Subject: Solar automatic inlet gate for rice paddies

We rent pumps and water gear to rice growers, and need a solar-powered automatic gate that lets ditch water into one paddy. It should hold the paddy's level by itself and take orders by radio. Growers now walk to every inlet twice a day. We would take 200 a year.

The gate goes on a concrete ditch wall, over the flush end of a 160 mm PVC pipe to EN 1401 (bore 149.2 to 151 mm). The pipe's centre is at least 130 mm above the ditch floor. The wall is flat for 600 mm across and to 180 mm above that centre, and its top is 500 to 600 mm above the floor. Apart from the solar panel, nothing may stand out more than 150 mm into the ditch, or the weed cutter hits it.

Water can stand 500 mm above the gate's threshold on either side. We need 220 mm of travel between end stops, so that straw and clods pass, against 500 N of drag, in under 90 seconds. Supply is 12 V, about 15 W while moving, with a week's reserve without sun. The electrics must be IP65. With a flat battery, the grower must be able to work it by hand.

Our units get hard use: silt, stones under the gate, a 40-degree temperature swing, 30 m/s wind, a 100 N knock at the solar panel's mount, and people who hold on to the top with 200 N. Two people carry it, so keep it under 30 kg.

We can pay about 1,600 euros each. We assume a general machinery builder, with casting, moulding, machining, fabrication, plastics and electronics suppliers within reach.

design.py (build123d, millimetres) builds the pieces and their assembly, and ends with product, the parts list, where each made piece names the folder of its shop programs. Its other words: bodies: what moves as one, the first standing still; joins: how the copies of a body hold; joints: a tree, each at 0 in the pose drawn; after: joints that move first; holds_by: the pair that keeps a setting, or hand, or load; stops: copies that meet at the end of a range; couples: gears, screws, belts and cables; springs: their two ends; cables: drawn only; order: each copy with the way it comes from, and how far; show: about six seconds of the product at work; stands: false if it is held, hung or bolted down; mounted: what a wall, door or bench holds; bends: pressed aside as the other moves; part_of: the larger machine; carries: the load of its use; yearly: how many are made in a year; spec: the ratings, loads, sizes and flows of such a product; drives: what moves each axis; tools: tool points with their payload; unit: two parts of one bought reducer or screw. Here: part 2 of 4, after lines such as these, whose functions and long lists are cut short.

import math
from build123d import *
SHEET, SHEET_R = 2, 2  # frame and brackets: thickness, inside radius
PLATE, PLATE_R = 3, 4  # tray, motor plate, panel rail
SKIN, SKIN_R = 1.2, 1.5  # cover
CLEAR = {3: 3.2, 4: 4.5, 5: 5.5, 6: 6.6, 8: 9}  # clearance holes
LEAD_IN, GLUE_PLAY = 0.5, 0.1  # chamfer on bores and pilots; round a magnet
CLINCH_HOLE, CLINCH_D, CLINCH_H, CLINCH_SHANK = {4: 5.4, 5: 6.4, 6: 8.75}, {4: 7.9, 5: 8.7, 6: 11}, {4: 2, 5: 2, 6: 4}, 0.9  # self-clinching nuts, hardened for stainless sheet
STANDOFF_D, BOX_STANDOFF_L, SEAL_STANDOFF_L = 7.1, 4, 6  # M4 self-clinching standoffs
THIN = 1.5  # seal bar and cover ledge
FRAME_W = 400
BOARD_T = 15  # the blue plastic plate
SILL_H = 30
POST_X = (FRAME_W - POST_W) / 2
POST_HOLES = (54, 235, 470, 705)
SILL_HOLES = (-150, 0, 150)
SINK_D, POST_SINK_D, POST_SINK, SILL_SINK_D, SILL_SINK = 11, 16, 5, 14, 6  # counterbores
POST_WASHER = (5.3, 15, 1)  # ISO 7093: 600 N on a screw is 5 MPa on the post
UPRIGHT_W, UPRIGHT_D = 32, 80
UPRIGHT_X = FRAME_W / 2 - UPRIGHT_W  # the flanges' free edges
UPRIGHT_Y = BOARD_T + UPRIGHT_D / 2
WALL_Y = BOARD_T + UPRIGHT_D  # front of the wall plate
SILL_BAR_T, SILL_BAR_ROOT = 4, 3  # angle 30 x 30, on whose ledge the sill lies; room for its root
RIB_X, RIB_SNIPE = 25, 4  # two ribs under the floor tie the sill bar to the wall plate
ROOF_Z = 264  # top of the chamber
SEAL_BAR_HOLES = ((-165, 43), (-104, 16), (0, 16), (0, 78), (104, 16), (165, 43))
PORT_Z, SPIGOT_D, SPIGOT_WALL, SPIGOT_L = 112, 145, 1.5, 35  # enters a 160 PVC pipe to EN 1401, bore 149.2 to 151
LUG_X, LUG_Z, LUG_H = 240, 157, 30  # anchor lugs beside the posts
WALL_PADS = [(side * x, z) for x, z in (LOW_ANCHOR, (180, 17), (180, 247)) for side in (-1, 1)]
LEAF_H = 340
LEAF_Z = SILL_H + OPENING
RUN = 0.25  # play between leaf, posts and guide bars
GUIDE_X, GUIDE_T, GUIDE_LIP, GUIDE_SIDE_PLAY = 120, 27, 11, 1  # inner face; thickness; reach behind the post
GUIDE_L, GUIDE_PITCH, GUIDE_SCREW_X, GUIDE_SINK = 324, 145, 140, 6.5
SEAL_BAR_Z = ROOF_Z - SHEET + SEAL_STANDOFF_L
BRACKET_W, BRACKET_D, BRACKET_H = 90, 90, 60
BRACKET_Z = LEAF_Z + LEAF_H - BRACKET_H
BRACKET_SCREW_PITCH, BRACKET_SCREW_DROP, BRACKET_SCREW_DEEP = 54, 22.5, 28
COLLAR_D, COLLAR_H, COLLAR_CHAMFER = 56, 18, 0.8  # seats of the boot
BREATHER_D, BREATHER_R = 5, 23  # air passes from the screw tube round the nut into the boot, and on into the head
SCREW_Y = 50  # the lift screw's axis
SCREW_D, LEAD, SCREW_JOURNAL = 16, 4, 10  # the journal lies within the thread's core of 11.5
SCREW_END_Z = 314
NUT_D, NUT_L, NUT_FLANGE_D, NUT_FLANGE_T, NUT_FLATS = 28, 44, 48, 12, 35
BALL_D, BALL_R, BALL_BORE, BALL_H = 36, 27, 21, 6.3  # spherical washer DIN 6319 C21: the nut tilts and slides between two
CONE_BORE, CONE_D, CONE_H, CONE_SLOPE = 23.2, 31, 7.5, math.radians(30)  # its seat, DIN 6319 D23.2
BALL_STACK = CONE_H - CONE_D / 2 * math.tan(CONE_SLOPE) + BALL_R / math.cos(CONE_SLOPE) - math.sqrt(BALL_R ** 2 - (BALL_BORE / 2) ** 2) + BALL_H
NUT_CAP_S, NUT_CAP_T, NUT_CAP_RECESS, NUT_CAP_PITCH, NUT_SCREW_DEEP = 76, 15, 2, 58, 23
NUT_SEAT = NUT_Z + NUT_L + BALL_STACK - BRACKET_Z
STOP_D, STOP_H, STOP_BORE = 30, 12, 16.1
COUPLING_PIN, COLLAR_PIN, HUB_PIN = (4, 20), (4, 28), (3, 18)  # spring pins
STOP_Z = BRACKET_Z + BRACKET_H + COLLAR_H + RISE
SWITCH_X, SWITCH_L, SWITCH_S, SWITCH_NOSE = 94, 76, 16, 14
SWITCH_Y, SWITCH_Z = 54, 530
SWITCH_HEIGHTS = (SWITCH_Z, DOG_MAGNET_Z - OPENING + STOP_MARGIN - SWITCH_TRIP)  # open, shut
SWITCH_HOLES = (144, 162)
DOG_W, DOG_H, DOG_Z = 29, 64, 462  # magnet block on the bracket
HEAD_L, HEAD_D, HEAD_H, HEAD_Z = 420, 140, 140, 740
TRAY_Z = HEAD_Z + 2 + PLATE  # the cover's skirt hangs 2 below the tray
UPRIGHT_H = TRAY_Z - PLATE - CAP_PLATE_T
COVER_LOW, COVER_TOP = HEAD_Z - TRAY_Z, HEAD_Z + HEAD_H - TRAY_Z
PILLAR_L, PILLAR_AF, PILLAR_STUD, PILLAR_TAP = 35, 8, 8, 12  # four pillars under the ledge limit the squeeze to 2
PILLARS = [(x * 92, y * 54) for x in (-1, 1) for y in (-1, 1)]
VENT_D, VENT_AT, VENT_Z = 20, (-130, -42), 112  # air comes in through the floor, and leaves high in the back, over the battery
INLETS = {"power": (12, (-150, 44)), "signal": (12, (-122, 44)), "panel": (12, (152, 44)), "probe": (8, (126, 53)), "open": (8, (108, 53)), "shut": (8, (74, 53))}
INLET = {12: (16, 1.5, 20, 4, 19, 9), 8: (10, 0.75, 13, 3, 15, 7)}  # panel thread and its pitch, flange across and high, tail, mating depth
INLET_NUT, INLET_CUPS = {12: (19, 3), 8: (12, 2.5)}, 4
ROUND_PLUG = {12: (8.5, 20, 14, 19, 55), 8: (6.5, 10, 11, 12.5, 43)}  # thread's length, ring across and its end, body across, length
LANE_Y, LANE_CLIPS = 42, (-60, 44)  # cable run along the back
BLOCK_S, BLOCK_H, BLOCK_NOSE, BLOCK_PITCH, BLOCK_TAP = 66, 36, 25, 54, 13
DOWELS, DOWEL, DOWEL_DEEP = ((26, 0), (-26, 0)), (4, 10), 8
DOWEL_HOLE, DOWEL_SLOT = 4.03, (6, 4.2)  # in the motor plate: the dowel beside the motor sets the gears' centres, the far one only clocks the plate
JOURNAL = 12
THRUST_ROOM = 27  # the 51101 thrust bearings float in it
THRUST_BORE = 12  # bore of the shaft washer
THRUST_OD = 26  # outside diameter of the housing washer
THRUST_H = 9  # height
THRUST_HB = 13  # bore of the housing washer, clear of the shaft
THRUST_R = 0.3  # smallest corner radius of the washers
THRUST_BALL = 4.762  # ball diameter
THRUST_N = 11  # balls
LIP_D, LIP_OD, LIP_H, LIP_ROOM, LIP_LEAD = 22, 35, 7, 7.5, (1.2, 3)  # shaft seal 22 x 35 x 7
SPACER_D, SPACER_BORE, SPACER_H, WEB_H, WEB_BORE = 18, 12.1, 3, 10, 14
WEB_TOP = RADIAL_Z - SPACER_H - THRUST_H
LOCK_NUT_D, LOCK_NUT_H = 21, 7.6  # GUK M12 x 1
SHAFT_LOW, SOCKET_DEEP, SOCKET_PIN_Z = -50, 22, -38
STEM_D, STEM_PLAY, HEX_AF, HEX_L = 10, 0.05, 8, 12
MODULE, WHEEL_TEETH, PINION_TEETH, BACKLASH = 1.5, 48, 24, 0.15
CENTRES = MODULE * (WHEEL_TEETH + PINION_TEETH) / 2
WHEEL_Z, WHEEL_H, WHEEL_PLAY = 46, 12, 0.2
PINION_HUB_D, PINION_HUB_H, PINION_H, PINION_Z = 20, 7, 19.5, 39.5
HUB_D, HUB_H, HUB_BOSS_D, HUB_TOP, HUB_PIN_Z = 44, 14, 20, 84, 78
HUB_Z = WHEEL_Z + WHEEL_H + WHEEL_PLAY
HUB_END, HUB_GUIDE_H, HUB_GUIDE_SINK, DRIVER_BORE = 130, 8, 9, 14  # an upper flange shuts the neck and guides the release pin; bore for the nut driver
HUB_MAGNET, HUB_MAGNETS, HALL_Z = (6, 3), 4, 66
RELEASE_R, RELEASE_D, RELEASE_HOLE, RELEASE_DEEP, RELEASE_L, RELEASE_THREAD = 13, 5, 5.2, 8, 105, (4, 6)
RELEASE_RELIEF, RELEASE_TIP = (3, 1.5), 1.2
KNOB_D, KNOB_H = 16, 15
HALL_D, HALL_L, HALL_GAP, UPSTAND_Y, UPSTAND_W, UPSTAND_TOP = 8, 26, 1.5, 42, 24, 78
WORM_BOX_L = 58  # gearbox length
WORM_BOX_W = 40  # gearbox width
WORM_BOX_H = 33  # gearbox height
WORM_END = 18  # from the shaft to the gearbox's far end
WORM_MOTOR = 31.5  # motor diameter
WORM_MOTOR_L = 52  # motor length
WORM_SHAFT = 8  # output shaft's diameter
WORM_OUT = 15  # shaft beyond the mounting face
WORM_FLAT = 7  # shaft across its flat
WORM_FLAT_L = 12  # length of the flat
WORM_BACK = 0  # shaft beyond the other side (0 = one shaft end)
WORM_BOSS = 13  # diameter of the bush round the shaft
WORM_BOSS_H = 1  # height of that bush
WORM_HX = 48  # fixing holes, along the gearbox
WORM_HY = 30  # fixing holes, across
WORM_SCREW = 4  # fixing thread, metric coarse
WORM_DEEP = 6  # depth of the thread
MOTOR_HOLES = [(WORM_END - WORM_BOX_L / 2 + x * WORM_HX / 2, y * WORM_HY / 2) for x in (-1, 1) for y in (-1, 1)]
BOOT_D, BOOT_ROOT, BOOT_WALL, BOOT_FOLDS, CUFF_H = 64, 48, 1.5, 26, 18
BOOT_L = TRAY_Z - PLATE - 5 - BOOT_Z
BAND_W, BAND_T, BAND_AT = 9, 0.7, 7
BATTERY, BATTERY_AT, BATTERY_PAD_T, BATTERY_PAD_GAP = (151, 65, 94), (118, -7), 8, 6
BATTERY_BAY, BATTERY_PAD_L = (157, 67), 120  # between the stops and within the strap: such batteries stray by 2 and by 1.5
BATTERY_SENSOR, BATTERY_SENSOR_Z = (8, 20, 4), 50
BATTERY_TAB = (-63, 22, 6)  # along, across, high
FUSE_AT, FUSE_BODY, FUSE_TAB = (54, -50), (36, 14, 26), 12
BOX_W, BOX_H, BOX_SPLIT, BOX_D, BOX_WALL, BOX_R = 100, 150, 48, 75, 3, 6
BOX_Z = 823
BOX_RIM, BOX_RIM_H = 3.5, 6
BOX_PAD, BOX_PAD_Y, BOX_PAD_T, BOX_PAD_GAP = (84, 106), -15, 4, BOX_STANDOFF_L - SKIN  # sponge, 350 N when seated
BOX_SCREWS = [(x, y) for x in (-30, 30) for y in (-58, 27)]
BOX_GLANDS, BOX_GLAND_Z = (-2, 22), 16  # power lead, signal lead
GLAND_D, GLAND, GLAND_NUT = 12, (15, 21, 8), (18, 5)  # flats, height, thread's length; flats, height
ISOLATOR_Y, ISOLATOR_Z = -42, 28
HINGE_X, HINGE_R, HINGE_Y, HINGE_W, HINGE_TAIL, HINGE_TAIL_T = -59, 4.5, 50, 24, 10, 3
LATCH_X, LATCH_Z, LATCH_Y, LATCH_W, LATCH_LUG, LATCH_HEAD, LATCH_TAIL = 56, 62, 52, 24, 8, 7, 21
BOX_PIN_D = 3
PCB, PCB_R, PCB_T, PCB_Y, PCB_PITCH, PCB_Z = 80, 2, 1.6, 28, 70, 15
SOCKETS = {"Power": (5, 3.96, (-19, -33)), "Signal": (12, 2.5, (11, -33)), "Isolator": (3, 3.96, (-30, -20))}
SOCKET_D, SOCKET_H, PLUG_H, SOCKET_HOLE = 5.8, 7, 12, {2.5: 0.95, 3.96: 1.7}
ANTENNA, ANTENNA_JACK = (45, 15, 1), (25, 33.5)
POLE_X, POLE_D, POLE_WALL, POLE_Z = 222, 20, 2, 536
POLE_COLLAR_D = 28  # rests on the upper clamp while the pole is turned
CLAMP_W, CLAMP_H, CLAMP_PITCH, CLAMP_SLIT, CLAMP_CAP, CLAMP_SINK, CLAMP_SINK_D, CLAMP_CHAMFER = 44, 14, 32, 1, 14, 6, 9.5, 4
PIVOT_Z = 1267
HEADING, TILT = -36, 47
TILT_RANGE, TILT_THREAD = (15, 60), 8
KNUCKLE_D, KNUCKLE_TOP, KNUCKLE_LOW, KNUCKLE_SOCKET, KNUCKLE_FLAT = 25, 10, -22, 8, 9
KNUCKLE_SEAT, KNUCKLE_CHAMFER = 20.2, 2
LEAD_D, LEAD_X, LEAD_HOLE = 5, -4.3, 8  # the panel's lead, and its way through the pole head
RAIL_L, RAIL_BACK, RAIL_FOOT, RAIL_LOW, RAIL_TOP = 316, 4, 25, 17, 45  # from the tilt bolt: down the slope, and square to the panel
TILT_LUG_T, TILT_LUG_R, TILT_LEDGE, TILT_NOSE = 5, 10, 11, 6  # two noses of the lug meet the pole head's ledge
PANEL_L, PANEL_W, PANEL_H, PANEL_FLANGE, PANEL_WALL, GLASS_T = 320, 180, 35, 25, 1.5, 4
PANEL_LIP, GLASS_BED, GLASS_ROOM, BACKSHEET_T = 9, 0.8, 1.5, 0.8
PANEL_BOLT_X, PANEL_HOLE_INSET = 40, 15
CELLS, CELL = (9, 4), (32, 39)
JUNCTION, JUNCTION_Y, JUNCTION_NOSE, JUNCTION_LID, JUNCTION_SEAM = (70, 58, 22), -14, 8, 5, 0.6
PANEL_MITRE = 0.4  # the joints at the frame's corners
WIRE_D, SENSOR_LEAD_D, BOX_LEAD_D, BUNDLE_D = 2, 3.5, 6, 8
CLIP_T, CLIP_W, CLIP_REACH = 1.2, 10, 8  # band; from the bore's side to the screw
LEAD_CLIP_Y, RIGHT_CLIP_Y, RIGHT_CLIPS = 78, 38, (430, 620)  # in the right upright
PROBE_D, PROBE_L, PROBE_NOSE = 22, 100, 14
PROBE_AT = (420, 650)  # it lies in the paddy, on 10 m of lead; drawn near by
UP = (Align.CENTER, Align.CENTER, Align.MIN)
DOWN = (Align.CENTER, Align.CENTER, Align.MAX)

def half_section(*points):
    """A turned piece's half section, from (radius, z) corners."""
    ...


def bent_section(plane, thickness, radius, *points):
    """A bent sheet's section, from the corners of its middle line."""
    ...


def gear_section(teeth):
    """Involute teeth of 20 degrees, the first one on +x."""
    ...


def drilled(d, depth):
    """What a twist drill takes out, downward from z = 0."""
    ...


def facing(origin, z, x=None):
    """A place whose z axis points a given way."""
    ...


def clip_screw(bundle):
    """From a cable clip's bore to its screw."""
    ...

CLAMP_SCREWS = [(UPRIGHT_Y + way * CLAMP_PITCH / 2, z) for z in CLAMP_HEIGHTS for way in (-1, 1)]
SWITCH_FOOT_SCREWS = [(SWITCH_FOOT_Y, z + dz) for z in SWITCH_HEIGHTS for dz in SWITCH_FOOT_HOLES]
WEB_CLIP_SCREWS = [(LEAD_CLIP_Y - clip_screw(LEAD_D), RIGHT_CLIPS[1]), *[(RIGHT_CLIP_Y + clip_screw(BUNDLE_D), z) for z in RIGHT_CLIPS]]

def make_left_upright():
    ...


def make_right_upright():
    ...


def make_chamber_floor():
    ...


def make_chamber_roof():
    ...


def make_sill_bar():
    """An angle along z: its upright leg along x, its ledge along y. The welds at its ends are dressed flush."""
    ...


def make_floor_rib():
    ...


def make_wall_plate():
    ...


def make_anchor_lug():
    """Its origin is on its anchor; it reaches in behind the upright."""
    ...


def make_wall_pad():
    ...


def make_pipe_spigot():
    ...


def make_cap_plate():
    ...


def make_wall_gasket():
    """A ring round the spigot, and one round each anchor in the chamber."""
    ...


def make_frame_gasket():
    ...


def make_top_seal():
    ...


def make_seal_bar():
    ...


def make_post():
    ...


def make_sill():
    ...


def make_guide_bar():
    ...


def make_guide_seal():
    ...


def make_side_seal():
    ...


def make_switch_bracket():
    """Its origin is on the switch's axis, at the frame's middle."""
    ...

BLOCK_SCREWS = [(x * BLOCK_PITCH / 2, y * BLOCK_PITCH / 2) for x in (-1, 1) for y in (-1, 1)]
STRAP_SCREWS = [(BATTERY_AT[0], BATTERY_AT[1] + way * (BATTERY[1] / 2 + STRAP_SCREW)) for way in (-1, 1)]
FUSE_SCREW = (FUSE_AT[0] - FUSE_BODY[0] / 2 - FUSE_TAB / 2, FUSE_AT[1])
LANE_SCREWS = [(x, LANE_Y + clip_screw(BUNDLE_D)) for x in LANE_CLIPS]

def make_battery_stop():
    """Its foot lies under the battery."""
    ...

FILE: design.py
def make_pinion():
    with BuildPart() as pinion:
        extrude(gear_section(PINION_TEETH), PINION_H)
        with BuildSketch():
            Circle(MODULE * PINION_TEETH)
            Circle(PINION_HUB_D / 2, mode=Mode.SUBTRACT)
        extrude(amount=PINION_HUB_H, mode=Mode.SUBTRACT)
        Hole(WORM_SHAFT / 2)
        with Locations(facing((0, 0, PINION_HUB_H / 2), (1, 0, 0))):  # set screw on the shaft's flat
            Cylinder(4 / 2, PINION_HUB_D, align=UP, mode=Mode.SUBTRACT)
    return pinion.part


HUB_MAGNET_PLACES = [Rot(0, 0, 360 * (k + 0.5) / HUB_MAGNETS) * facing((HUB_D / 2, 0, HALL_Z - HUB_Z), (1, 0, 0)) for k in range(HUB_MAGNETS)]
HUB_MAGNET_DEEP = HUB_MAGNET[1] + 0.3


def make_drive_hub():
    bore, boss, rim, driver, lead = STEM_D / 2, HUB_BOSS_D / 2, HUB_D / 2, DRIVER_BORE / 2, LEAD_IN
    floor, top = HUB_TOP - HUB_Z, HUB_END - HUB_Z
    with BuildPart() as hub:
        revolve(half_section((bore + lead, 0), (rim - lead, 0), (rim, lead), (rim, HUB_H), (boss, HUB_H), (boss, top - HUB_GUIDE_H), (rim, top - HUB_GUIDE_H), (rim, top - lead), (rim - lead, top),
                             (driver + lead, top), (driver, top - lead), (driver, floor), (bore, floor), (bore, lead)))
        with Locations((RELEASE_R, 0, top)):
            CounterSinkHole(RELEASE_HOLE / 2, HUB_GUIDE_SINK / 2, counter_sink_angle=90)
        with Locations(facing((0, 0, HUB_PIN_Z - HUB_Z), (0, 1, 0))):
            Hole(HUB_PIN[0] / 2)
        with Locations(*HUB_MAGNET_PLACES):
            add(drilled(HUB_MAGNET[0] + GLUE_PLAY, HUB_MAGNET_DEEP), mode=Mode.SUBTRACT)
    return hub.part


def make_release_pin():
    r, (d, length), (relief_d, relief_w) = RELEASE_D / 2, RELEASE_THREAD, RELEASE_RELIEF
    with BuildPart() as pin:
        revolve(half_section((0, 0), (r - RELEASE_TIP, 0), (r, RELEASE_TIP), (r, RELEASE_L), (relief_d / 2, RELEASE_L), (relief_d / 2, RELEASE_L + relief_w), (d / 2, RELEASE_L + relief_w),
                             (d / 2, RELEASE_L + length - 0.5), (d / 2 - 0.5, RELEASE_L + length), (0, RELEASE_L + length)))
    return pin.part


def make_motor_plate():
    length, upstand = BLOCK_S / 2 + CENTRES + WORM_BOX_L - WORM_END + 4, UPSTAND_Y + PLATE / 2
    with BuildPart() as plate:
        with BuildSketch():
            with Locations((BLOCK_S / 2, 0)):
                RectangleRounded(length, BLOCK_S, 4, align=(Align.MAX, Align.CENTER))
        extrude(amount=PLATE)
        extrude(bent_section(Plane.YZ, PLATE, PLATE_R, (BLOCK_S / 2, PLATE / 2), (upstand, PLATE / 2), (upstand, UPSTAND_TOP - BLOCK_H)), UPSTAND_W / 2, both=True)
        for d, places in ((THRUST_ROOM, [(0, 0)]), (CLEAR[5], BLOCK_SCREWS), (DOWEL_HOLE, DOWELS[1:]), (BREATHER_D, [(0, -BREATHER_R)]), (WORM_BOSS + 0.2, [(-CENTRES, 0)]),
                          (CLEAR[4], [(x - CENTRES, y) for x, y in MOTOR_HOLES])):
            with Locations(*places):
                Hole(d / 2, PLATE)
        with BuildSketch():  # along the line of the dowels, so that their distance may stray
            with Locations(DOWELS[0]):
                SlotOverall(*DOWEL_SLOT)
        extrude(amount=PLATE, mode=Mode.SUBTRACT)
        with Locations(facing((0, upstand, HALL_Z - BLOCK_H), (0, 1, 0))):
            Hole(HALL_D / 2 + 0.2, PLATE)
    return plate.part


# ---------------------------------------------------------------- pole and panel

POLE_L = PIVOT_Z + KNUCKLE_LOW + KNUCKLE_SOCKET - POLE_Z
SADDLE_L = POLE_X - FRAME_W / 2


def make_pole():
    with BuildPart() as pole:
        Cylinder(POLE_D / 2, POLE_L, align=UP)
        Hole(POLE_D / 2 - POLE_WALL)
    return pole.part


def make_pole_collar():
    with BuildPart() as collar:
        Cylinder(POLE_COLLAR_D / 2, PLATE, align=UP)
        Hole(KNUCKLE_SEAT / 2)
    return collar.part


def make_pole_head():
    with BuildPart() as head:
        with Locations((0, 0, KNUCKLE_LOW)):
            Cylinder(KNUCKLE_D / 2, KNUCKLE_TOP - KNUCKLE_LOW, align=UP)
            chamfer(head.faces().sort_by(Axis.Z)[-1].edges(), KNUCKLE_CHAMFER)
            Cylinder(KNUCKLE_SEAT / 2, KNUCKLE_SOCKET, align=UP, mode=Mode.SUBTRACT)
        with Locations((KNUCKLE_FLAT, 0, -TILT_LEDGE)):  # the tilt lug's seat
            Box(KNUCKLE_D, KNUCKLE_D, KNUCKLE_D, align=(Align.MIN, Align.CENTER, Align.MIN), mode=Mode.SUBTRACT)
        with Locations((LEAD_X, 0)):
            Hole(LEAD_HOLE / 2)
        with Locations(facing((KNUCKLE_FLAT, 0, 0), (1, 0, 0))):
            Hole(TILT_THREAD / 2, KNUCKLE_FLAT - LEAD_X - 0.5)
    return head.part


def clamp_half(length, corner, sink):
    """Half of a pole clamp: the pole's axis is z, the half lies at +x."""
    with BuildPart() as half:
        with BuildSketch() as outline:
            with Locations((CLAMP_SLIT / 2, 0)):
                Rectangle(length - CLAMP_SLIT / 2, CLAMP_W, align=(Align.MIN, Align.CENTER))
            if corner:
                chamfer(outline.vertices().group_by(Axis.X)[-1], corner)
            Circle(POLE_D / 2, mode=Mode.SUBTRACT)
        extrude(amount=CLAMP_H / 2, both=True)
        with Locations(*[facing((length, way * CLAMP_PITCH / 2, 0), (1, 0, 0)) for way in (-1, 1)]):
            if sink:
                CounterBoreHole(CLEAR[5] / 2, CLAMP_SINK_D / 2, sink)
            else:
                Hole(CLEAR[5] / 2)
    return half.part


def make_clamp_saddle():
    return clamp_half(SADDLE_L, 0, 0)


def make_clamp_cap():
    return clamp_half(CLAMP_CAP, CLAMP_CHAMFER, CLAMP_SINK)


PANEL_BOLTS = [(side * PANEL_BOLT_X, RAIL_BACK - PANEL_HOLE_INSET) for side in (-1, 1)]


def make_panel_rail():
    back, top = RAIL_BACK - PLATE / 2, RAIL_TOP - PLATE / 2
    with BuildPart() as rail:
        extrude(bent_section(Plane.YZ, PLATE, PLATE_R, (RAIL_BACK - RAIL_FOOT, top), (back, top), (back, RAIL_LOW)), RAIL_L / 2, both=True)
        with Locations(*PANEL_BOLTS):
            Hole(CLEAR[5] / 2)
    return rail.part


def make_tilt_lug():
    top = RAIL_TOP - PLATE - PLATE_R
    flat, steep = (tuple(Vector(side * TILT_NOSE, -TILT_LEDGE).rotate(Axis.Z, angle))[:2] for side, angle in zip((-1, 1), TILT_RANGE))
    with BuildPart() as lug:
        with BuildSketch():
            Circle(TILT_LUG_R)
            Polygon((-8, -4), flat, (0, -8), (8, -4), steep, (RAIL_BACK + 12, RAIL_LOW + 3), (RAIL_BACK + 6, top), (RAIL_BACK, top), (RAIL_BACK, RAIL_LOW - 1), (-6, 8), align=None)
            Circle(CLEAR[TILT_THREAD] / 2, mode=Mode.SUBTRACT)
        extrude(amount=TILT_LUG_T)
    return lug.part


# ---------------------------------------------------------------- bought: fasteners

def screw(head, d, length, key, key_deep):
    with BuildPart() as part:
        extrude(head[0], head[1]) if isinstance(head, tuple) else revolve(head)
        revolve(half_section((0, -length), (0.4 * d, -length), (d / 2, 0.1 * d - length), (d / 2, 0), (0, 0)))
        with BuildSketch(part.faces().sort_by(Axis.Z)[-1]):
            RegularPolygon(key / 2, 6, major_radius=False)
        extrude(amount=-key_deep, mode=Mode.SUBTRACT)
    return part.part


def make_cap_screw(d, length):
    """ISO 4762."""
    r, key = {3: (2.75, 2.5), 4: (3.5, 3), 5: (4.25, 4), 6: (5, 5)}[d]
    return screw(half_section((0, 0), (r, 0), (r, 0.9 * d), (0.9 * r, d), (0, d)), d, length, key, 0.55 * d)


def make_button_screw(d, length):
    """ISO 7380."""
    r, key = {4: (3.8, 2.5), 5: (4.75, 3), 6: (5.25, 4), 8: (7, 5)}[d]
    high = 0.55 * d
    with BuildSketch(Plane.XZ) as head:
        with BuildLine():
            Polyline((0.45 * r, high), (0, high), (0, 0), (r, 0), (r, 0.15 * high))
            RadiusArc((r, 0.15 * high), (0.45 * r, high), -1.3 * r)
        make_face()
    return screw(head.sketch, d, length, key, 0.6 * high)


def make_hex_screw(d, length, flats, high):
    """ISO 4017."""
    with BuildPart() as part:
        with BuildSketch():
            RegularPolygon(flats / 2, 6, major_radius=False)
        extrude(amount=high)
        revolve(half_section((0, -length), (0.4 * d, -length), (d / 2, 0.1 * d - length), (d / 2, 0), (0, 0)))
    return part.part


def make_pillar():
    """Hexagon standoff, with its stud up."""
    with BuildPart() as pillar:
        with BuildSketch():
            RegularPolygon(PILLAR_AF / 2, 6, major_radius=False)
        extrude(amount=PILLAR_L)
        Cylinder(5 / 2, PILLAR_L + PILLAR_STUD, align=UP)
        Cylinder(5 / 2, PILLAR_TAP, align=UP, mode=Mode.SUBTRACT)
    return pillar.part


def make_set_screw(d, length):
    """ISO 4026."""
    with BuildPart() as part:
        revolve(half_section((0, -length), (0.38 * d, -length), (d / 2, 0.12 * d - length), (d / 2, 0), (0, 0)))
        with BuildSketch():
            RegularPolygon(d / 4, 6, major_radius=False)
        extrude(amount=-0.6 * d, mode=Mode.SUBTRACT)
    return part.part


def make_nut(d, flats, high, collar=0):
    with BuildPart() as nut:
        with BuildSketch():
            RegularPolygon(flats / 2, 6, major_radius=False)
        extrude(amount=high)
        revolve(half_section((0, 0), (flats / 2, 0), (0.6 * flats, 0.06 * flats), (0.6 * flats, high - 0.06 * flats), (flats / 2, high), (0, high)), mode=Mode.INTERSECT)
        if collar:
            with Locations((0, 0, high)):
                Cone(0.47 * flats, 0.4 * flats, collar, align=UP)
        Hole(d / 2)
    return nut.part


def make_ring(bore, outside, high):
    with BuildPart() as ring:
        Cylinder(outside / 2, high, align=UP)
        Hole(bore / 2)
    return ring.part


def make_disc(d, high, edge=0.2):
    with BuildPart() as disc:
        Cylinder(d / 2, high, align=UP)
        chamfer(disc.edges().filter_by(GeomType.CIRCLE), edge)
    return disc.part


def make_clinch_nut(d):
    with BuildPart() as nut:
        Cylinder(CLINCH_D[d] / 2, CLINCH_H[d], align=UP)
        Cylinder(CLINCH_HOLE[d] / 2, CLINCH_SHANK, align=DOWN)
        Hole(d / 2)
    return nut.part


def make_spring_pin(d, length):
    """ISO 8752, about its middle."""
    with BuildPart() as pin:
        Cylinder(d / 2, length)
        chamfer(pin.edges().filter_by(GeomType.CIRCLE), 0.1 * d)
        Hole(0.3 * d)
        Box(0.12 * d, d, length, align=(Align.CENTER, Align.MAX, Align.CENTER), mode=Mode.SUBTRACT)
    return pin.part


def make_wedge_anchor():
    """M10 x 75; its origin is on the face that it clamps."""
    with BuildPart() as anchor:
        revolve(half_section((0, -61), (5, -61), (5, -59), (4, -53), (5, -53), (5, -41), (4.2, -41), (4.2, -39), (5, -39), (5, 13), (4, 14), (0, 14)))
    return anchor.part


def make_o_ring(bore, cord):
    with BuildPart() as ring:
        Torus((bore + cord) / 2, cord / 2)
    return ring.part


# ---------------------------------------------------------------- bought: drive

def make_lift_screw():
    """Rolled Tr16 x 4, sold with its end turned and drilled; its origin is at its lower end. Its thread is left plain"""
    top, journal = TRAY_Z + SHAFT_LOW + SOCKET_DEEP - SCREW_END_Z, SCREW_JOURNAL / 2 - 0.01
    shoulder = top - SOCKET_DEEP - 1  # the journal's end takes the closing thrust, on the floor of the shaft's socket
    with BuildPart() as part:
        revolve(half_section((0, 0), (SCREW_D / 2 - 2, 0), (SCREW_D / 2, 2), (SCREW_D / 2, shoulder), (journal, shoulder), (journal, top - LEAD_IN), (journal - LEAD_IN, top), (0, top)))
        with Locations(*[facing((0, 0, z - SCREW_END_Z), (0, 1, 0)) for z in (TRAY_Z + SOCKET_PIN_Z, STOP_Z + STOP_H / 2)]):
            Hole(4 / 2)
    return part.part


def make_lift_nut():
    with BuildPart() as nut:
        Cylinder(NUT_FLANGE_D / 2, NUT_FLANGE_T, align=UP)
        Box(NUT_FLANGE_D, NUT_FLATS, NUT_FLANGE_T, align=UP, mode=Mode.INTERSECT)
        Cylinder(NUT_D / 2, NUT_L, align=UP)
        Hole(SCREW_D / 2 + 0.05)
    return nut.part


def make_spherical_washer():
    """Its origin is under its seat."""
    with BuildPart() as washer:
        with Locations((0, 0, BALL_STACK - BALL_H + math.sqrt(BALL_R ** 2 - (BALL_BORE / 2) ** 2))):
            Sphere(BALL_R)
        Cylinder(BALL_D / 2, BALL_STACK, align=UP, mode=Mode.INTERSECT)
        Hole(BALL_BORE / 2)
    return washer.part


def make_conical_seat():
    with BuildPart() as seat:
        revolve(half_section((CONE_BORE / 2, 0), (BALL_D / 2, 0), (BALL_D / 2, CONE_H), (CONE_D / 2, CONE_H), (CONE_BORE / 2, CONE_H - (CONE_D - CONE_BORE) / 2 * math.tan(CONE_SLOPE))))
    return seat.part


def thrust_helper(bore, outside):
    with BuildPart() as washer:
        Cylinder(outside / 2, (THRUST_H - 0.55 * THRUST_BALL) / 2, align=(Align.CENTER, Align.CENTER, Align.MIN))
        Cylinder(bore / 2, THRUST_H, mode=Mode.SUBTRACT)
        fillet(washer.edges().filter_by(GeomType.CIRCLE).group_by(Axis.Z)[0], THRUST_R)
        with Locations((0, 0, THRUST_H / 2 + 0.02 * THRUST_BALL - 0.02)):
            Torus((THRUST_BORE + THRUST_OD) / 4, 0.52 * THRUST_BALL, mode=Mode.SUBTRACT)  # the groove that the balls run in
    return washer.part


def make_thrust_housing_washer():
    return thrust_helper(THRUST_HB, THRUST_OD)


def make_thrust_balls():
    with BuildPart() as balls:
        Cylinder((THRUST_BORE + THRUST_OD) / 4 + 0.58 * THRUST_BALL, 0.35 * THRUST_BALL)  # the cage
        Cylinder((THRUST_BORE + THRUST_OD) / 4 - 0.58 * THRUST_BALL, THRUST_H, mode=Mode.SUBTRACT)
        with PolarLocations((THRUST_BORE + THRUST_OD) / 4, THRUST_N):
            Sphere(THRUST_BALL / 2)
    return Pos(0, 0, THRUST_H / 2) * balls.part


def make_thrust_shaft_washer():
    return Location((0, 0, THRUST_H), (180, 0, 0)) * thrust_helper(THRUST_BORE, THRUST_OD - 0.2)


def make_shaft_seal():
    r, h = LIP_D / 2, (LIP_OD - LIP_D) / 2
    ring = [(0.93, 0), (1, 0.1), (1, 0.9), (0.93, 1), (0.76, 1), (0.72, 0.95), (0.72, 0.28)]
    lip = [(0.3, 0.28), (0.25, 0.42), (0.3, 0.56), (0.41, 0.62), (0.36, 0.88), (0.3, 0.95), (0.23, 0.95), (0, 0.72), (0.205, 0.28), (0.22, 0)]
    with BuildPart() as seal:
        revolve(half_section(*[(r + a * h, b * LIP_H) for a, b in ring], *[(r + a * LIP_H, b * LIP_H) for a, b in lip]))
    return seal.part


def make_bearing_nut():
    with BuildPart() as nut:
        revolve(half_section((JOURNAL / 2, 0), (8.5, 0), (LOCK_NUT_D / 2, 1), (LOCK_NUT_D / 2, 5.5), (9, 5.5), (8.5, LOCK_NUT_H), (JOURNAL / 2, LOCK_NUT_H)))
        with PolarLocations(LOCK_NUT_D / 2, 4):
            Box(3, 3, 2 * LOCK_NUT_H, mode=Mode.SUBTRACT)
    return nut.part


def make_worm_gearbox():
    mid = WORM_END - WORM_BOX_L / 2
    with BuildPart() as gearbox:
        with Locations((mid, 0, -WORM_BOX_H / 2)):
            Box(WORM_BOX_L, WORM_BOX_W, WORM_BOX_H)
        fillet(gearbox.edges().filter_by(Axis.Z), 3)
        with BuildSketch(Plane.XY.offset(-2)):
            with Locations((mid, 0)):
                RectangleRounded(WORM_BOX_L, WORM_BOX_W, 3)
                RectangleRounded(WORM_BOX_L - 0.8, WORM_BOX_W - 0.8, 2.6, mode=Mode.SUBTRACT)
        extrude(amount=-0.4, mode=Mode.SUBTRACT)  # the joint under the cover plate
        with Locations((0, 0, WORM_BOSS_H / 2)):
            Cylinder(WORM_BOSS / 2, WORM_BOSS_H)
        with Locations((0, 0, -WORM_BOX_H / 2)):
            Cylinder(WORM_SHAFT / 2 + 0.05, 2 * WORM_BOX_H, mode=Mode.SUBTRACT)
        with Locations(*[(mid + x * WORM_HX / 2, y * WORM_HY / 2, -WORM_DEEP / 2) for x in (-1, 1) for y in (-1, 1)]):
            Cylinder(WORM_SCREW / 2, WORM_DEEP, mode=Mode.SUBTRACT)
    return gearbox.part


def make_worm_motor():
    back = WORM_END - WORM_BOX_L - WORM_MOTOR_L
    with BuildPart() as motor:
        with Locations(Location((back + WORM_MOTOR_L / 2, 0, -WORM_BOX_H / 2), (0, 90, 0))):
            Cylinder(WORM_MOTOR / 2, WORM_MOTOR_L)
        fillet(motor.faces().sort_by(Axis.X)[0].edges(), 1.5)
        with Locations(Location((back - 1.2, 0, -WORM_BOX_H / 2), (0, 90, 0))):
            Cylinder(WORM_MOTOR * 0.2, 2.4)  # the rear bearing
    return motor.part


def make_worm_tags():
    back = WORM_END - WORM_BOX_L - WORM_MOTOR_L
    with BuildPart() as tags:
        with Locations((back - 4, WORM_MOTOR * 0.33, -WORM_BOX_H / 2), (back - 4, -WORM_MOTOR * 0.33, -WORM_BOX_H / 2)):
            Box(8, 0.5, 2.8)
            Cylinder(0.6, 3, rotation=(90, 0, 0), mode=Mode.SUBTRACT)
    return tags.part


def make_worm_shaft():
    with BuildPart() as shaft:
        with Locations((0, 0, (WORM_OUT - WORM_BOX_H - WORM_BACK) / 2)):
            Cylinder(WORM_SHAFT / 2, WORM_OUT + WORM_BOX_H + WORM_BACK)
        chamfer(shaft.edges().filter_by(GeomType.CIRCLE), 0.4)
        with Locations((WORM_FLAT, 0, WORM_OUT - WORM_FLAT_L / 2)):
            Box(WORM_SHAFT, WORM_SHAFT, WORM_FLAT_L, mode=Mode.SUBTRACT)
        if WORM_BACK:
            with Locations((WORM_FLAT, 0, WORM_FLAT_L / 2 - WORM_BOX_H - WORM_BACK)):
                Box(WORM_SHAFT, WORM_SHAFT, WORM_FLAT_L, mode=Mode.SUBTRACT)
    return shaft.part


def make_ball_knob():
    """DIN 319 C16."""
    with BuildPart() as knob:
        with Locations((0, 0, KNOB_H - KNOB_D / 2)):
            Sphere(KNOB_D / 2)
        split(bisect_by=Plane.XY)
        Cylinder(RELEASE_THREAD[0] / 2, RELEASE_THREAD[1] + 1.2, align=UP, mode=Mode.SUBTRACT)
    return knob.part


def make_boot():
    """The folds between the two cuffs."""
    cuff, length = COLLAR_D / 2, BOOT_L - 2 * CUFF_H
    pitch = (length - 8) / BOOT_FOLDS
    folds = [((BOOT_ROOT if k % 2 else BOOT_D) / 2 - BOOT_WALL, 4 + k * pitch / 2) for k in range(2 * BOOT_FOLDS + 1)]
    inside = [(cuff, 0), *folds, (cuff, length)]
    with BuildPart() as boot:
        revolve(half_section(*[(r + BOOT_WALL, z) for r, z in inside], *reversed(inside)))
    return boot.part


def make_boot_cuff():
    return make_ring(COLLAR_D - 0.3, COLLAR_D + 2 * BOOT_WALL, CUFF_H)


def make_hose_clamp():
    r = COLLAR_D / 2 + BOOT_WALL - 0.2
    with BuildPart() as clamp:
        Cylinder(r + BAND_T, BAND_W)
        with Locations((-r - 4, 0)):
            Box(8, 15, BAND_W + 2)
        with BuildSketch(Plane.XZ.offset(7.5)):
            with Locations((-r - 4.5, 0)):
                RegularPolygon(3.5, 6, major_radius=False)
        extrude(amount=6)
        Hole(r)
    return clamp.part


# ---------------------------------------------------------------- bought: electrics

def make_battery():
    with BuildPart() as battery:
        with BuildSketch():
            RectangleRounded(*BATTERY[:2], 3)
        extrude(amount=BATTERY[2])
        for way in (-1, 1):  # 4.8 mm tabs
            with Locations((BATTERY_TAB[0], way * BATTERY_TAB[1], BATTERY[2])):
                Box(1.6, 4.8, BATTERY_TAB[2], align=UP)
            with Locations((BATTERY_TAB[0], way * BATTERY_TAB[1], BATTERY[2] + BATTERY_TAB[2])):
                Box(8, 4.8, 0.8, align=(Align.MIN, Align.CENTER, Align.MAX))
    return battery.part


def make_fuse_holder():
    with BuildPart() as holder:
        Box(*FUSE_BODY, align=UP)
        fillet(holder.edges().filter_by(Axis.Y).group_by(Axis.Z)[-1], 5)
        with Locations((-FUSE_BODY[0] / 2 - FUSE_TAB / 2, 0)):
            Box(FUSE_TAB, FUSE_TAB, 2, align=UP)
            Hole(CLEAR[4] / 2)
    return holder.part


def make_reed_switch():
    with BuildPart() as switch:
        with BuildSketch(Plane.YZ.offset(SWITCH_X)):
            RectangleRounded(SWITCH_S, SWITCH_S, 1.5)
        extrude(amount=SWITCH_L)
        with Locations(facing((SWITCH_X, 0, 0), (-1, 0, 0))):
            Cone(SWITCH_S / 2 - 1, 3.5, SWITCH_NOSE, align=UP)
        with Locations(*[facing((x, 0, 0), (0, 1, 0)) for x in SWITCH_HOLES]):
            Hole(CLEAR[4] / 2)
    return switch.part


def make_barrel_sensor(d, length):
    """A threaded barrel whose sensing face is on z = 0."""
    return make_disc(d, length, 0.5)


def make_level_probe():
    """Its origin is where its lead leaves; the water reaches its diaphragm through the nose."""
    r, nose = PROBE_D / 2, PROBE_L - PROBE_NOSE
    with BuildPart() as probe:
        revolve(half_section((0, 0), (4, 0), (5, 12), (r, 18), (r, nose - 1), (r - 0.5, nose - 1), (r - 0.5, nose), (r, nose), (r, PROBE_L - 3), (r - 3, PROBE_L), (0, PROBE_L)))
        with Locations(*[facing((0, 0, PROBE_L - PROBE_NOSE / 2), across) for across in ((1, 0, 0), (0, 1, 0))]):
            Hole(2)
    return probe.part


def make_battery_sensor():
    with BuildPart() as sensor:
        Box(*BATTERY_SENSOR, align=UP)
        fillet(sensor.edges().filter_by(Axis.Y).group_by(Axis.Z)[-1], 1.5)
    return sensor.part


def make_gland():
    flats, high, thread = GLAND
    r = GLAND_D / 2
    with BuildPart() as gland:
        revolve(half_section((0, -thread), (r - 0.7, -thread), (r, 0.7 - thread), (r, 0), (0.48 * flats, 0), (0.48 * flats, 0.75 * high), (0.4 * flats, 0.93 * high), (0.3 * flats, high), (0, high)))
        for low, top in ((1, 0.24 * high), (0.3 * high, 0.64 * high)):
            with BuildSketch(Plane.XY.offset(low)):
                RegularPolygon(flats / 2, 6, major_radius=False)
            extrude(amount=top - low)
        Hole(BOX_LEAD_D / 2 + 0.1)
    return gland.part


def make_round_socket(size):
    """Its origin is on the panel's outer face."""
    thread, _, flange, high, tail, deep = INLET[size]
    with BuildPart() as socket:
        Cylinder(flange / 2, high, align=UP)
        Cylinder(thread / 2, tail - INLET_CUPS, align=DOWN)
        Cylinder(size / 2 - 1, tail, align=DOWN)  # solder cups under their sleeve
        with Locations((0, 0, high)):
            Hole(size / 2, deep)
    return socket.part


def make_round_plug(size):
    """Field-wireable; its origin is on the socket's mouth."""
    thread, ring, ring_end, body, length = ROUND_PLUG[size]
    collar, end = ring_end - thread, length - thread
    with BuildPart() as plug:
        revolve(half_section((0, -thread), (size / 2 - 0.5, -thread), (size / 2, 0.5 - thread), (size / 2, 0), (ring / 2, 0), (ring / 2, collar), (body / 2, collar), (body / 2, 0.7 * end),
                             (0.4 * body, 0.75 * end), (0.35 * body, end), (0, end)))
    return plug.part


VENT_THREAD_L, VENT_NUT = 10, (26, 6)


def make_vent():
    with BuildPart() as vent:
        with BuildSketch():
            RegularPolygon(24 / 2, 6, major_radius=False)
        extrude(amount=4)
        Cylinder(11, 8, align=UP)
        Cylinder(VENT_D / 2, VENT_THREAD_L, align=DOWN)
        Cylinder(7, VENT_THREAD_L, align=DOWN, mode=Mode.SUBTRACT)
    return vent.part


ISOLATOR_CASE, ISOLATOR_TAB = (29, 17.5, 20), 8
BOOT_NUT, BOOT_NUT_Z, BOOT_RIB = (12, 14, 2.5), 1.6, 0.4  # the nut moulded into the isolator's boot; the rubber under it, squeezed by


def make_isolator():
    with BuildPart() as switch:
        Box(*ISOLATOR_CASE, align=DOWN)
        Cylinder(12 / 2, 12, align=UP)
        with Locations((0, 0, -ISOLATOR_CASE[2])), GridLocations(9.5, 0, 2, 1):
            Box(0.8, 6.3, ISOLATOR_TAB, align=DOWN)
    return switch.part


def make_isolator_boot():
    """The sealing boot over the lever."""
    with BuildPart() as boot:
        with BuildSketch(Plane.XY.offset(-BOOT_RIB)):
            RegularPolygon(17 / 2, 6, major_radius=False)
        extrude(amount=5 + BOOT_RIB)
        with Locations((0, 0, -BOOT_RIB)):  # the sealing rim
            Cylinder(22 / 2, BOOT_NUT_Z + BOOT_RIB, align=UP)
        revolve(half_section((0, 5), (7.5, 5), (7.5, 11), (4.2, 14), (4, 26), (2.5, 28), (0, 28)))
        Cylinder(12 / 2, 20, mode=Mode.SUBTRACT)
        with Locations((0, 0, BOOT_NUT_Z)):
            add(make_nut(*BOOT_NUT), mode=Mode.SUBTRACT)
    return boot.part


def make_socket(poles, pitch):
    with BuildPart() as socket:
        Box(poles * pitch + 2, SOCKET_D, SOCKET_H, align=UP)
        with Locations((0, 0, 2)):
            Box(poles * pitch + 0.4, SOCKET_D - 1.6, SOCKET_H, align=UP, mode=Mode.SUBTRACT)
            Box(1.5, SOCKET_D, SOCKET_H, align=(Align.CENTER, Align.MAX, Align.MIN), mode=Mode.SUBTRACT)  # keyway
    return socket.part


def make_plug(poles, pitch):
    with BuildPart() as plug:
        with Locations((0, 0, 2)):
            Box(poles * pitch + 0.4, SOCKET_D - 1.56, PLUG_H - 2, align=UP)
            Box(1.5, SOCKET_D / 2, PLUG_H - 2, align=(Align.CENTER, Align.MAX, Align.MIN))  # key
    return plug.part


def make_antenna():
    with BuildPart() as antenna:
        Box(*ANTENNA, align=UP)
    return antenna.part


def make_cable_clip(bundle):
    """Nylon P-clip: the cable runs along y, the screw is at +x."""
    r, reach = bundle / 2, clip_screw(bundle)
    with BuildPart() as clip:
        with BuildSketch(Plane.XZ):
            Rectangle(reach + CLIP_W / 2, 2 * CLIP_T, align=Align.MIN)
            with Locations((0, r + CLIP_T)):
                Circle(r + CLIP_T)
                Circle(r, mode=Mode.SUBTRACT)
        extrude(amount=CLIP_W / 2, both=True)
        with Locations((reach, 0)):
            Hole(4.4 / 2)
    return clip.part

def make_lead_sleeve():
    bore, seat = LEAD_D / 2, LEAD_HOLE / 2 + 0.1
    with BuildPart() as sleeve:
        revolve(half_section((bore, 3), (bore, -26), (seat - 0.7, -26), (seat, -21), (seat, 0), (seat + 1.4, 0), (seat + 1.4, 1.5), (bore + 1, 3)))
    return sleeve.part


def make_pole_bush():
    bore, seat = LEAD_D / 2 + 0.5, POLE_D / 2 - POLE_WALL + 0.1
    with BuildPart() as bush:
        revolve(half_section((bore, 10), (bore, -10), (bore + 2, -10), (POLE_D / 2, -3), (POLE_D / 2, 0), (seat, 0), (seat, 9), (seat - 1, 10)))
    return bush.part


# ---------------------------------------------------------------- bought: hinged box and solar panel

PCB_SCREWS = [(x * PCB_PITCH / 2, PCB_Y + y * PCB_PITCH / 2) for x in (-1, 1) for y in (-1, 1)]
RIM_X = BOX_W / 2 + BOX_RIM


def box_outline(grow):
    with BuildSketch() as outline:
        RectangleRounded(BOX_W + 2 * grow, BOX_H + 2 * grow, BOX_R + grow)
    return outline.sketch


def knuckle_section(side):
    """A hinge knuckle and its web: side -1 on the base, 1 on the lid."""
    with BuildSketch(Plane.XZ) as section:
        with Locations((HINGE_X, BOX_SPLIT)):
            Circle(HINGE_R)
            Rectangle(-HINGE_X - BOX_W / 2, HINGE_R, align=(Align.MIN, Align.MIN if side > 0 else Align.MAX))
            if side > 0:  # the tail stops the lid against the base's rim
                Rectangle(HINGE_TAIL, HINGE_TAIL_T, align=(Align.MAX, Align.CENTER))
            Circle(BOX_PIN_D / 2 + (0.05 if side > 0 else -0.03), mode=Mode.SUBTRACT)
    return section.sketch


def make_box_base():
    with BuildPart() as base:
        extrude(box_outline(0), BOX_SPLIT)
        extrude(Pos(0, 0, BOX_SPLIT) * box_outline(BOX_RIM), -BOX_RIM_H)
        extrude(Pos(0, 0, BOX_WALL) * box_outline(-BOX_WALL), BOX_SPLIT, mode=Mode.SUBTRACT)
        for y in (way * HINGE_Y + side * 3 * HINGE_W / 8 for way in (-1, 1) for side in (-1, 1)):
            extrude(Pos(0, y) * knuckle_section(-1), HINGE_W / 8, both=True)
        with Locations(*PCB_SCREWS):  # bosses with M3 inserts
            Cylinder(3.5, PCB_Z, align=UP)
        with Locations(*[(x, y, PCB_Z) for x, y in PCB_SCREWS]):
            Hole(3 / 2, 7)
        with Locations(*BOX_SCREWS):
            Hole(CLEAR[4] / 2, BOX_WALL)
        with Locations(*[facing((x, -BOX_H / 2, BOX_GLAND_Z), (0, 1, 0)) for x in BOX_GLANDS], facing((-BOX_W / 2, ISOLATOR_Y, ISOLATOR_Z), (1, 0, 0))):
            Hole(12.2 / 2, BOX_WALL)
    return base.part


def make_lid_seal(low=-0.4):
    with BuildPart() as seal:
        extrude(Pos(0, 0, BOX_SPLIT + 2) * box_outline(1), low - 2)
        extrude(box_outline(-1), BOX_D, mode=Mode.SUBTRACT)
    return seal.part


def make_box_lid():
    with BuildPart() as lid:
        extrude(Pos(0, 0, BOX_SPLIT) * box_outline(0), BOX_D - BOX_SPLIT)
        fillet(lid.faces().sort_by(Axis.Z)[-1].edges(), 4)
        extrude(Pos(0, 0, BOX_SPLIT) * box_outline(BOX_RIM), BOX_RIM_H)
        extrude(box_outline(-BOX_WALL), BOX_D - BOX_WALL, mode=Mode.SUBTRACT)
        for way in (-1, 1):
            extrude(Pos(0, way * HINGE_Y) * knuckle_section(1), HINGE_W / 4 - 0.1, both=True)
            with BuildSketch(Plane.XZ.offset(way * LATCH_Y)):
                with Locations((LATCH_X, LATCH_Z)):
                    Circle(3.5)
                    Rectangle(LATCH_X - BOX_W / 2, 7, align=(Align.MAX, Align.CENTER))
                    Circle(BOX_PIN_D / 2 - 0.03, mode=Mode.SUBTRACT)
            extrude(amount=LATCH_LUG / 2, both=True)
        add(make_lid_seal(), mode=Mode.SUBTRACT)
    return lid.part


LATCH_IN = 3  # from the pin to the latch's inner face, at its head


def make_latch():
    """Its origin is on its pin; the hook draws the lid down on its seal."""
    side, hook, tail = RIM_X + 0.3 - LATCH_X, BOX_SPLIT - BOX_RIM_H - LATCH_Z, LATCH_TAIL - LATCH_Z
    with BuildPart() as latch:
        with BuildSketch(Plane.XZ):
            Polygon((-LATCH_IN, LATCH_HEAD), (-LATCH_IN, -5), (side, -6), (side, hook), (side - 2.5, hook), (side - 2.5, hook - 2), (side, hook - 6), (side, tail), (side + 3, tail),
                    (side + 4, hook), (6, hook + 2), (6, LATCH_HEAD - 2), (4, LATCH_HEAD), align=None)
            Circle(BOX_PIN_D / 2 + 0.05, mode=Mode.SUBTRACT)
        extrude(amount=LATCH_W / 2, both=True)
        with Locations((4, 0, -6)):
            Box(10, LATCH_LUG + 0.2, 2 * LATCH_HEAD, align=(Align.MAX, Align.CENTER, Align.MIN), mode=Mode.SUBTRACT)
    return latch.part


GLASS_Z = PANEL_H - PANEL_WALL - GLASS_BED - GLASS_T


def make_panel_frame():
    slot = GLASS_Z - GLASS_BED
    with BuildPart() as frame:
        Box(PANEL_L, PANEL_W, PANEL_H, align=UP)
        for inset, low, top in ((PANEL_FLANGE, 0, PANEL_H), (PANEL_LIP, PANEL_WALL, PANEL_H), (PANEL_WALL, PANEL_WALL, slot - PANEL_WALL), (PANEL_WALL, slot, PANEL_H - PANEL_WALL)):
            with Locations((0, 0, low)):
                Box(PANEL_L - 2 * inset, PANEL_W - 2 * inset, top - low, align=UP, mode=Mode.SUBTRACT)
        with GridLocations(2 * PANEL_BOLT_X, PANEL_W - 2 * PANEL_HOLE_INSET, 2, 2):
            Hole(CLEAR[5] / 2, PANEL_WALL)
        with GridLocations(PANEL_L - 2 * PANEL_HOLE_INSET, 0, 2, 1):
            Hole(CLEAR[5] / 2, PANEL_WALL)
        with Locations(*[Location((x * PANEL_L / 2, y * PANEL_W / 2, z), (0, 0, 45 * x * y)) for x in (-1, 1) for y in (-1, 1) for z in (0, PANEL_H)]):
            Box(3 * PANEL_FLANGE, PANEL_MITRE, 2 * PANEL_MITRE, mode=Mode.SUBTRACT)
    return frame.part


LAMINATE = (PANEL_L - 2 * (PANEL_WALL + GLASS_ROOM), PANEL_W - 2 * (PANEL_WALL + GLASS_ROOM))


def make_panel_cells():
    with BuildPart() as cells:
        with Locations((0, 0, GLASS_Z + BACKSHEET_T)), GridLocations(CELL[0] + 1, CELL[1] + 1, *CELLS):
            Box(*CELL, 0.3, align=DOWN)
    return cells.part


def make_panel_backsheet():
    with BuildPart() as sheet:
        with Locations((0, 0, GLASS_Z)):
            Box(*LAMINATE, BACKSHEET_T, align=UP)
        add(make_panel_cells(), mode=Mode.SUBTRACT)
    return sheet.part


def make_panel_glass():
    with BuildPart() as glass:
        with Locations((0, 0, GLASS_Z + BACKSHEET_T)):
            Box(*LAMINATE, GLASS_T - BACKSHEET_T, align=UP)
    return glass.part


def make_glazing_tape():
    """Beds the glass in its frame, above and below."""
    with BuildPart() as tape:
        with BuildSketch():
            for inset, mode in ((PANEL_WALL + 2 * GLASS_ROOM, Mode.ADD), (PANEL_LIP, Mode.SUBTRACT)):
                Rectangle(PANEL_L - 2 * inset, PANEL_W - 2 * inset, mode=mode)
        extrude(amount=GLASS_BED)
    return tape.part


JUNCTION_EXIT = (LEAD_X, JUNCTION_Y + JUNCTION[1] / 2 + JUNCTION_NOSE, GLASS_Z - JUNCTION[2] + 8)


def make_junction_box():
    with BuildPart() as box:
        with BuildSketch(Plane.XY.offset(GLASS_Z)):
            with Locations((0, JUNCTION_Y)):
                RectangleRounded(*JUNCTION[:2], 4)
        extrude(amount=-JUNCTION[2])
        chamfer(box.faces().sort_by(Axis.Z)[0].edges(), 1.5)
        with BuildSketch(Plane.XY.offset(GLASS_Z - JUNCTION[2] + JUNCTION_LID)):  # the lid's seam
            with Locations((0, JUNCTION_Y)):
                RectangleRounded(*JUNCTION[:2], 4)
                RectangleRounded(*[size - 2 * JUNCTION_SEAM for size in JUNCTION[:2]], 4 - JUNCTION_SEAM, mode=Mode.SUBTRACT)
        extrude(amount=-JUNCTION_SEAM, mode=Mode.SUBTRACT)
        with Locations(facing(JUNCTION_EXIT, (0, 1, 0))):
            Cylinder(4.5, JUNCTION_NOSE, align=DOWN)
    return box.part


# ---------------------------------------------------------------- places

X, Y, Z = Vector(1, 0, 0), Vector(0, 1, 0), Vector(0, 0, 1)
HEAD = Pos(0, SCREW_Y, TRAY_Z)
BOX = facing((-HEAD_L / 2 - BOX_PAD_GAP, SCREW_Y, BOX_Z), -X, -Y)
BOARD = BOX * Pos(0, PCB_Y, PCB_Z)
MOTOR = HEAD * Pos(-CENTRES, 0, BLOCK_H)
ROTOR = MOTOR * Rot(0, 0, -90 - 180 / PINION_TEETH)  # a gap of the pinion faces a tooth of the wheel
LEAF = facing((0, -RUN, LEAF_Z), Y, -X)
BRACKET = Pos(0, SCREW_Y, BRACKET_Z)
DOG = facing((BRACKET_W / 2 + DOG_W, SWITCH_Y, DOG_Z), X, Z)
POLE = Pos(POLE_X, UPRIGHT_Y, 0) * Rot(0, 0, HEADING)
KNUCKLE = POLE * Pos(0, 0, PIVOT_Z)
RAIL = KNUCKLE * Rot(-TILT, 0, 0)
PANEL = RAIL * Pos(0, RAIL_BACK - PANEL_W / 2, RAIL_TOP)
FLIP = Rot(180, 0, 0)
THRUSTS = [HEAD * Pos(0, 0, WEB_TOP - WEB_H) * FLIP, HEAD * Pos(0, 0, WEB_TOP)]  # seating, lifting
SWITCHES = [Pos(0, SWITCH_Y, z) for z in SWITCH_HEIGHTS]
SOCKET_PLACES = {name: BOARD * Pos(*at, PCB_T) for name, (_, _, at) in SOCKETS.items()}
BOX_GLAND_PLACES = [BOX * facing((x, -BOX_H / 2, BOX_GLAND_Z), -Y, X) for x in BOX_GLANDS]
INLET_PLACES = {name: HEAD * Pos(*at, -PLATE) * FLIP for name, (_, at) in INLETS.items()}
PLUG_PLACES = {name: place * Pos(0, 0, INLET[INLETS[name][0]][3]) for name, place in INLET_PLACES.items()}
SENSOR_INLETS = [name for name, (size, _) in INLETS.items() if size == 8]
VENTS = [(HEAD * Pos(*VENT_AT, -PLATE) * FLIP, PLATE), (HEAD * facing((BATTERY_AT[0], HEAD_D / 2, VENT_Z), Y, X), SKIN)]  # with the wall that each sits in
THERMISTOR = HEAD * facing((BATTERY_AT[0], BATTERY_AT[1] + BATTERY_BAY[1] / 2 + SKIN, BATTERY_SENSOR_Z), Y, X)
ISOLATOR = BOX * facing((BOX_WALL - BOX_W / 2, ISOLATOR_Y, ISOLATOR_Z), -X, Y)
HALL = HEAD * facing((0, HUB_D / 2 + HALL_GAP, HALL_Z), Y)
HALL_SEAT = UPSTAND_Y - HUB_D / 2 - HALL_GAP
BATTERY_STOPS = [HEAD * facing((BATTERY_AT[0] + side * BATTERY_BAY[0] / 2, UPRIGHT_Y - SCREW_Y, 0), Z, side * X) for side in (-1, 1)]
PROBE = facing((*PROBE_AT, PROBE_D / 2), Y, X)
LEAD_CLIP = facing((FRAME_W / 2 - SHEET, LEAD_CLIP_Y, RIGHT_CLIPS[1]), -X, -Y)
POST_CLIPS = [facing((FRAME_W / 2 - SHEET, RIGHT_CLIP_Y, z), -X, Y) for z in RIGHT_CLIPS]
TRAY_CLIPS = [HEAD * facing((x, LANE_Y, 0), Z, Y) for x in LANE_CLIPS]
SILL_SCREWS = [facing((x, SILL_SINK - BOARD_T, SILL_H / 2), -Y) for x in SILL_HOLES]
POST_SCREWS = [(side * POST_X, z) for side in (-1, 1) for z in POST_HOLES]
GUIDES = [facing((side * GUIDE_SCREW_X, GUIDE_T - RUN, LEAF_Z + LEAF_H / 2), Y, side * Z) for side in (-1, 1)]
BRACKET_SCREWS = [facing((side * BRACKET_SCREW_PITCH / 2, -RUN - BOARD_T, BRACKET_Z + BRACKET_H - BRACKET_SCREW_DROP), -Y) for side in (-1, 1)]
NUT_SEATS = [BRACKET * Pos(0, 0, -NUT_CAP_RECESS), BRACKET * Pos(0, 0, NUT_SEAT) * FLIP]  # closing, lifting
NUT_SCREWS = [BRACKET * Pos(0, 0, -NUT_CAP_T) * place * FLIP for place in GridLocations(NUT_CAP_PITCH, NUT_CAP_PITCH, 2, 2)]
LUGS = [facing((side * LUG_X, WALL_Y + SHEET, LUG_Z), Y, side * X) for side in (-1, 1)]
ANCHOR_PLACES = [*[facing(place.position, -Y) for place in LUGS], *[facing((x, WALL_Y, z), -Y) for x, z in WALL_PADS[:2]]]
TILT_BOLT = RAIL * facing((KNUCKLE_FLAT + TILT_LUG_T, 0, 0), X, Y)
RELEASE = HEAD * Pos(RELEASE_R, 0, WHEEL_Z + WHEEL_H - RELEASE_DEEP)
NECK = HEAD * Pos(0, 0, COVER_TOP)
CROSS = Rot(90, 0, 0)


if __name__ == "__main__":
    post, guide_bar, side_seal, cap_plate, battery_stop = make_post(), make_guide_bar(), make_side_seal(), make_cap_plate(), make_battery_stop()
    switch_bracket, reed_switch, saddle, clamp_cap, latch = make_switch_bracket(), make_reed_switch(), make_clamp_saddle(), make_clamp_cap(), make_latch()
    housing_washer, shaft_washer, thrust_balls = make_thrust_housing_washer(), make_thrust_shaft_washer(), make_thrust_balls()
    clinch_nut, small_clinch_nut, anchor_lug, wall_pad, guide_seal = make_clinch_nut(5), make_clinch_nut(4), make_anchor_lug(), make_wall_pad(), make_guide_seal()
    boot_cuff, hose_clamp, anchor, box_pin = make_boot_cuff(), make_hose_clamp(), make_wedge_anchor(), make_disc(BOX_PIN_D, HINGE_W)
    bundle_clip, pillar, vent, spherical_washer, conical_seat = make_cable_clip(BUNDLE_D), make_pillar(), make_vent(), make_spherical_washer(), make_conical_seat()
    m4x6, m4x8, m5x6, m5x12 = (make_button_screw(*size) for size in ((4, 6), (4, 8), (5, 6), (5, 12)))
    assembly = Compound(children=[
        Location() * make_left_upright(),  # Left upright-1
        Location() * make_right_upright(),  # Right upright-1
        Pos(0, 0, SILL_H - SHEET) * make_chamber_floor(),  # Chamber floor-1
        Pos(0, 0, ROOF_Z - SHEET) * make_chamber_roof(),  # Chamber roof-1
        facing((-UPRIGHT_X, BOARD_T + SILL_BAR_T, 0), X, Z) * make_sill_bar(),  # Sill bar-1
        *[facing((side * RIB_X - SHEET / 2, BOARD_T + SILL_BAR_T, 0), X, Y) * make_floor_rib() for side in (-1, 1)],  # Floor rib
        Pos(0, WALL_Y, 0) * make_wall_plate(),  # Wall plate-1
        *[place * anchor_lug for place in LUGS],  # Anchor lug
        *[facing((x, WALL_Y + SHEET, z), Y, X) * wall_pad for x, z in WALL_PADS],  # Wall pad
        facing((0, WALL_Y, PORT_Z), Y) * make_pipe_spigot(),  # Pipe spigot-1
        *[facing((side * (FRAME_W - UPRIGHT_W) / 2, UPRIGHT_Y, UPRIGHT_H), Z, side * X) * cap_plate for side in (-1, 1)],  # Cap plate
        *[facing((x, BOARD_T + SHEET, z), Y) * clinch_nut for x, z in POST_SCREWS],  # Clinch nut
        *[facing((FRAME_W / 2 - SHEET, y, z), -X) * clinch_nut for y, z in CLAMP_SCREWS],  # Clinch nut
        *[facing((x, BOARD_T + SILL_BAR_T, SILL_H / 2), Y) * make_clinch_nut(6) for x in SILL_HOLES],  # Sill nut
        *[HEAD * Pos(*at, -PLATE) * FLIP * clinch_nut for at in STRAP_SCREWS],  # Clinch nut
        *[HEAD * Pos(*at, PILLAR_L + THIN) * clinch_nut for at in PILLARS],  # Clinch nut
        *[place * facing((x, SWITCH_S / 2 + SHEET, 0), Y) * small_clinch_nut for place in SWITCHES for x in SWITCH_HOLES],  # Small clinch nut
        *[facing((FRAME_W / 2 - 2 * SHEET, y, z), -X) * small_clinch_nut for y, z in SWITCH_FOOT_SCREWS],  # Small clinch nut
        *[facing((FRAME_W / 2, y, z), X) * small_clinch_nut for y, z in WEB_CLIP_SCREWS],  # Small clinch nut
        *[HEAD * Pos(*at, -PLATE) * FLIP * small_clinch_nut for at in (*LANE_SCREWS, FUSE_SCREW)],  # Small clinch nut
        *[BOX * Pos(*at, -BOX_STANDOFF_L) * make_ring(4, STANDOFF_D, BOX_STANDOFF_L) for at in BOX_SCREWS],  # Box standoff
        *[Pos(*at, ROOF_Z - SHEET) * make_ring(4, STANDOFF_D, SEAL_STANDOFF_L) for at in SEAL_BAR_HOLES],  # Seal standoff
        facing((0, WALL_Y + SHEET, PORT_Z), Y, X) * make_wall_gasket(),  # Wall gasket-1
        *[place * anchor for place in ANCHOR_PLACES],  # Anchor
        *[place * make_ring(10.5, 20, 2) for place in ANCHOR_PLACES],  # Anchor washer
        *[place * Pos(0, 0, 2) * make_nut(10, 16, 8.4) for place in ANCHOR_PLACES],  # Anchor nut
        facing((0, BOARD_T, 0), -Y, X) * make_frame_gasket(),  # Frame gasket-1
        facing((0, -BOARD_T, SILL_H / 2), -Y, X) * make_sill(),  # Sill-1
        *[place * make_ring(6.4, 12, 1.6) for place in SILL_SCREWS],  # Sill washer
        *[place * Pos(0, 0, 1.6) * make_button_screw(6, 35) for place in SILL_SCREWS],  # Sill screw
        *[facing((side * POST_X, 0, SILL_H), -Y, Z) * post for side in (-1, 1)],  # Post
        *[facing((x, POST_SINK, z), -Y) * make_ring(*POST_WASHER) for x, z in POST_SCREWS],  # Post washer
        *[facing((x, POST_SINK - POST_WASHER[2], z), -Y) * make_button_screw(5, 16) for x, z in POST_SCREWS],  # Post screw
        Pos(0, 0, ROOF_Z) * make_top_seal(),  # Top seal-1
        Pos(0, 0, SEAL_BAR_Z) * make_seal_bar(),  # Seal bar-1
        *[Pos(x, y, SEAL_BAR_Z + THIN) * m4x6 for x, y in SEAL_BAR_HOLES],  # Seal bar screw
        PROBE * make_level_probe(),  # Level sensor-1
        *[place * switch_bracket for place in SWITCHES],  # Switch bracket
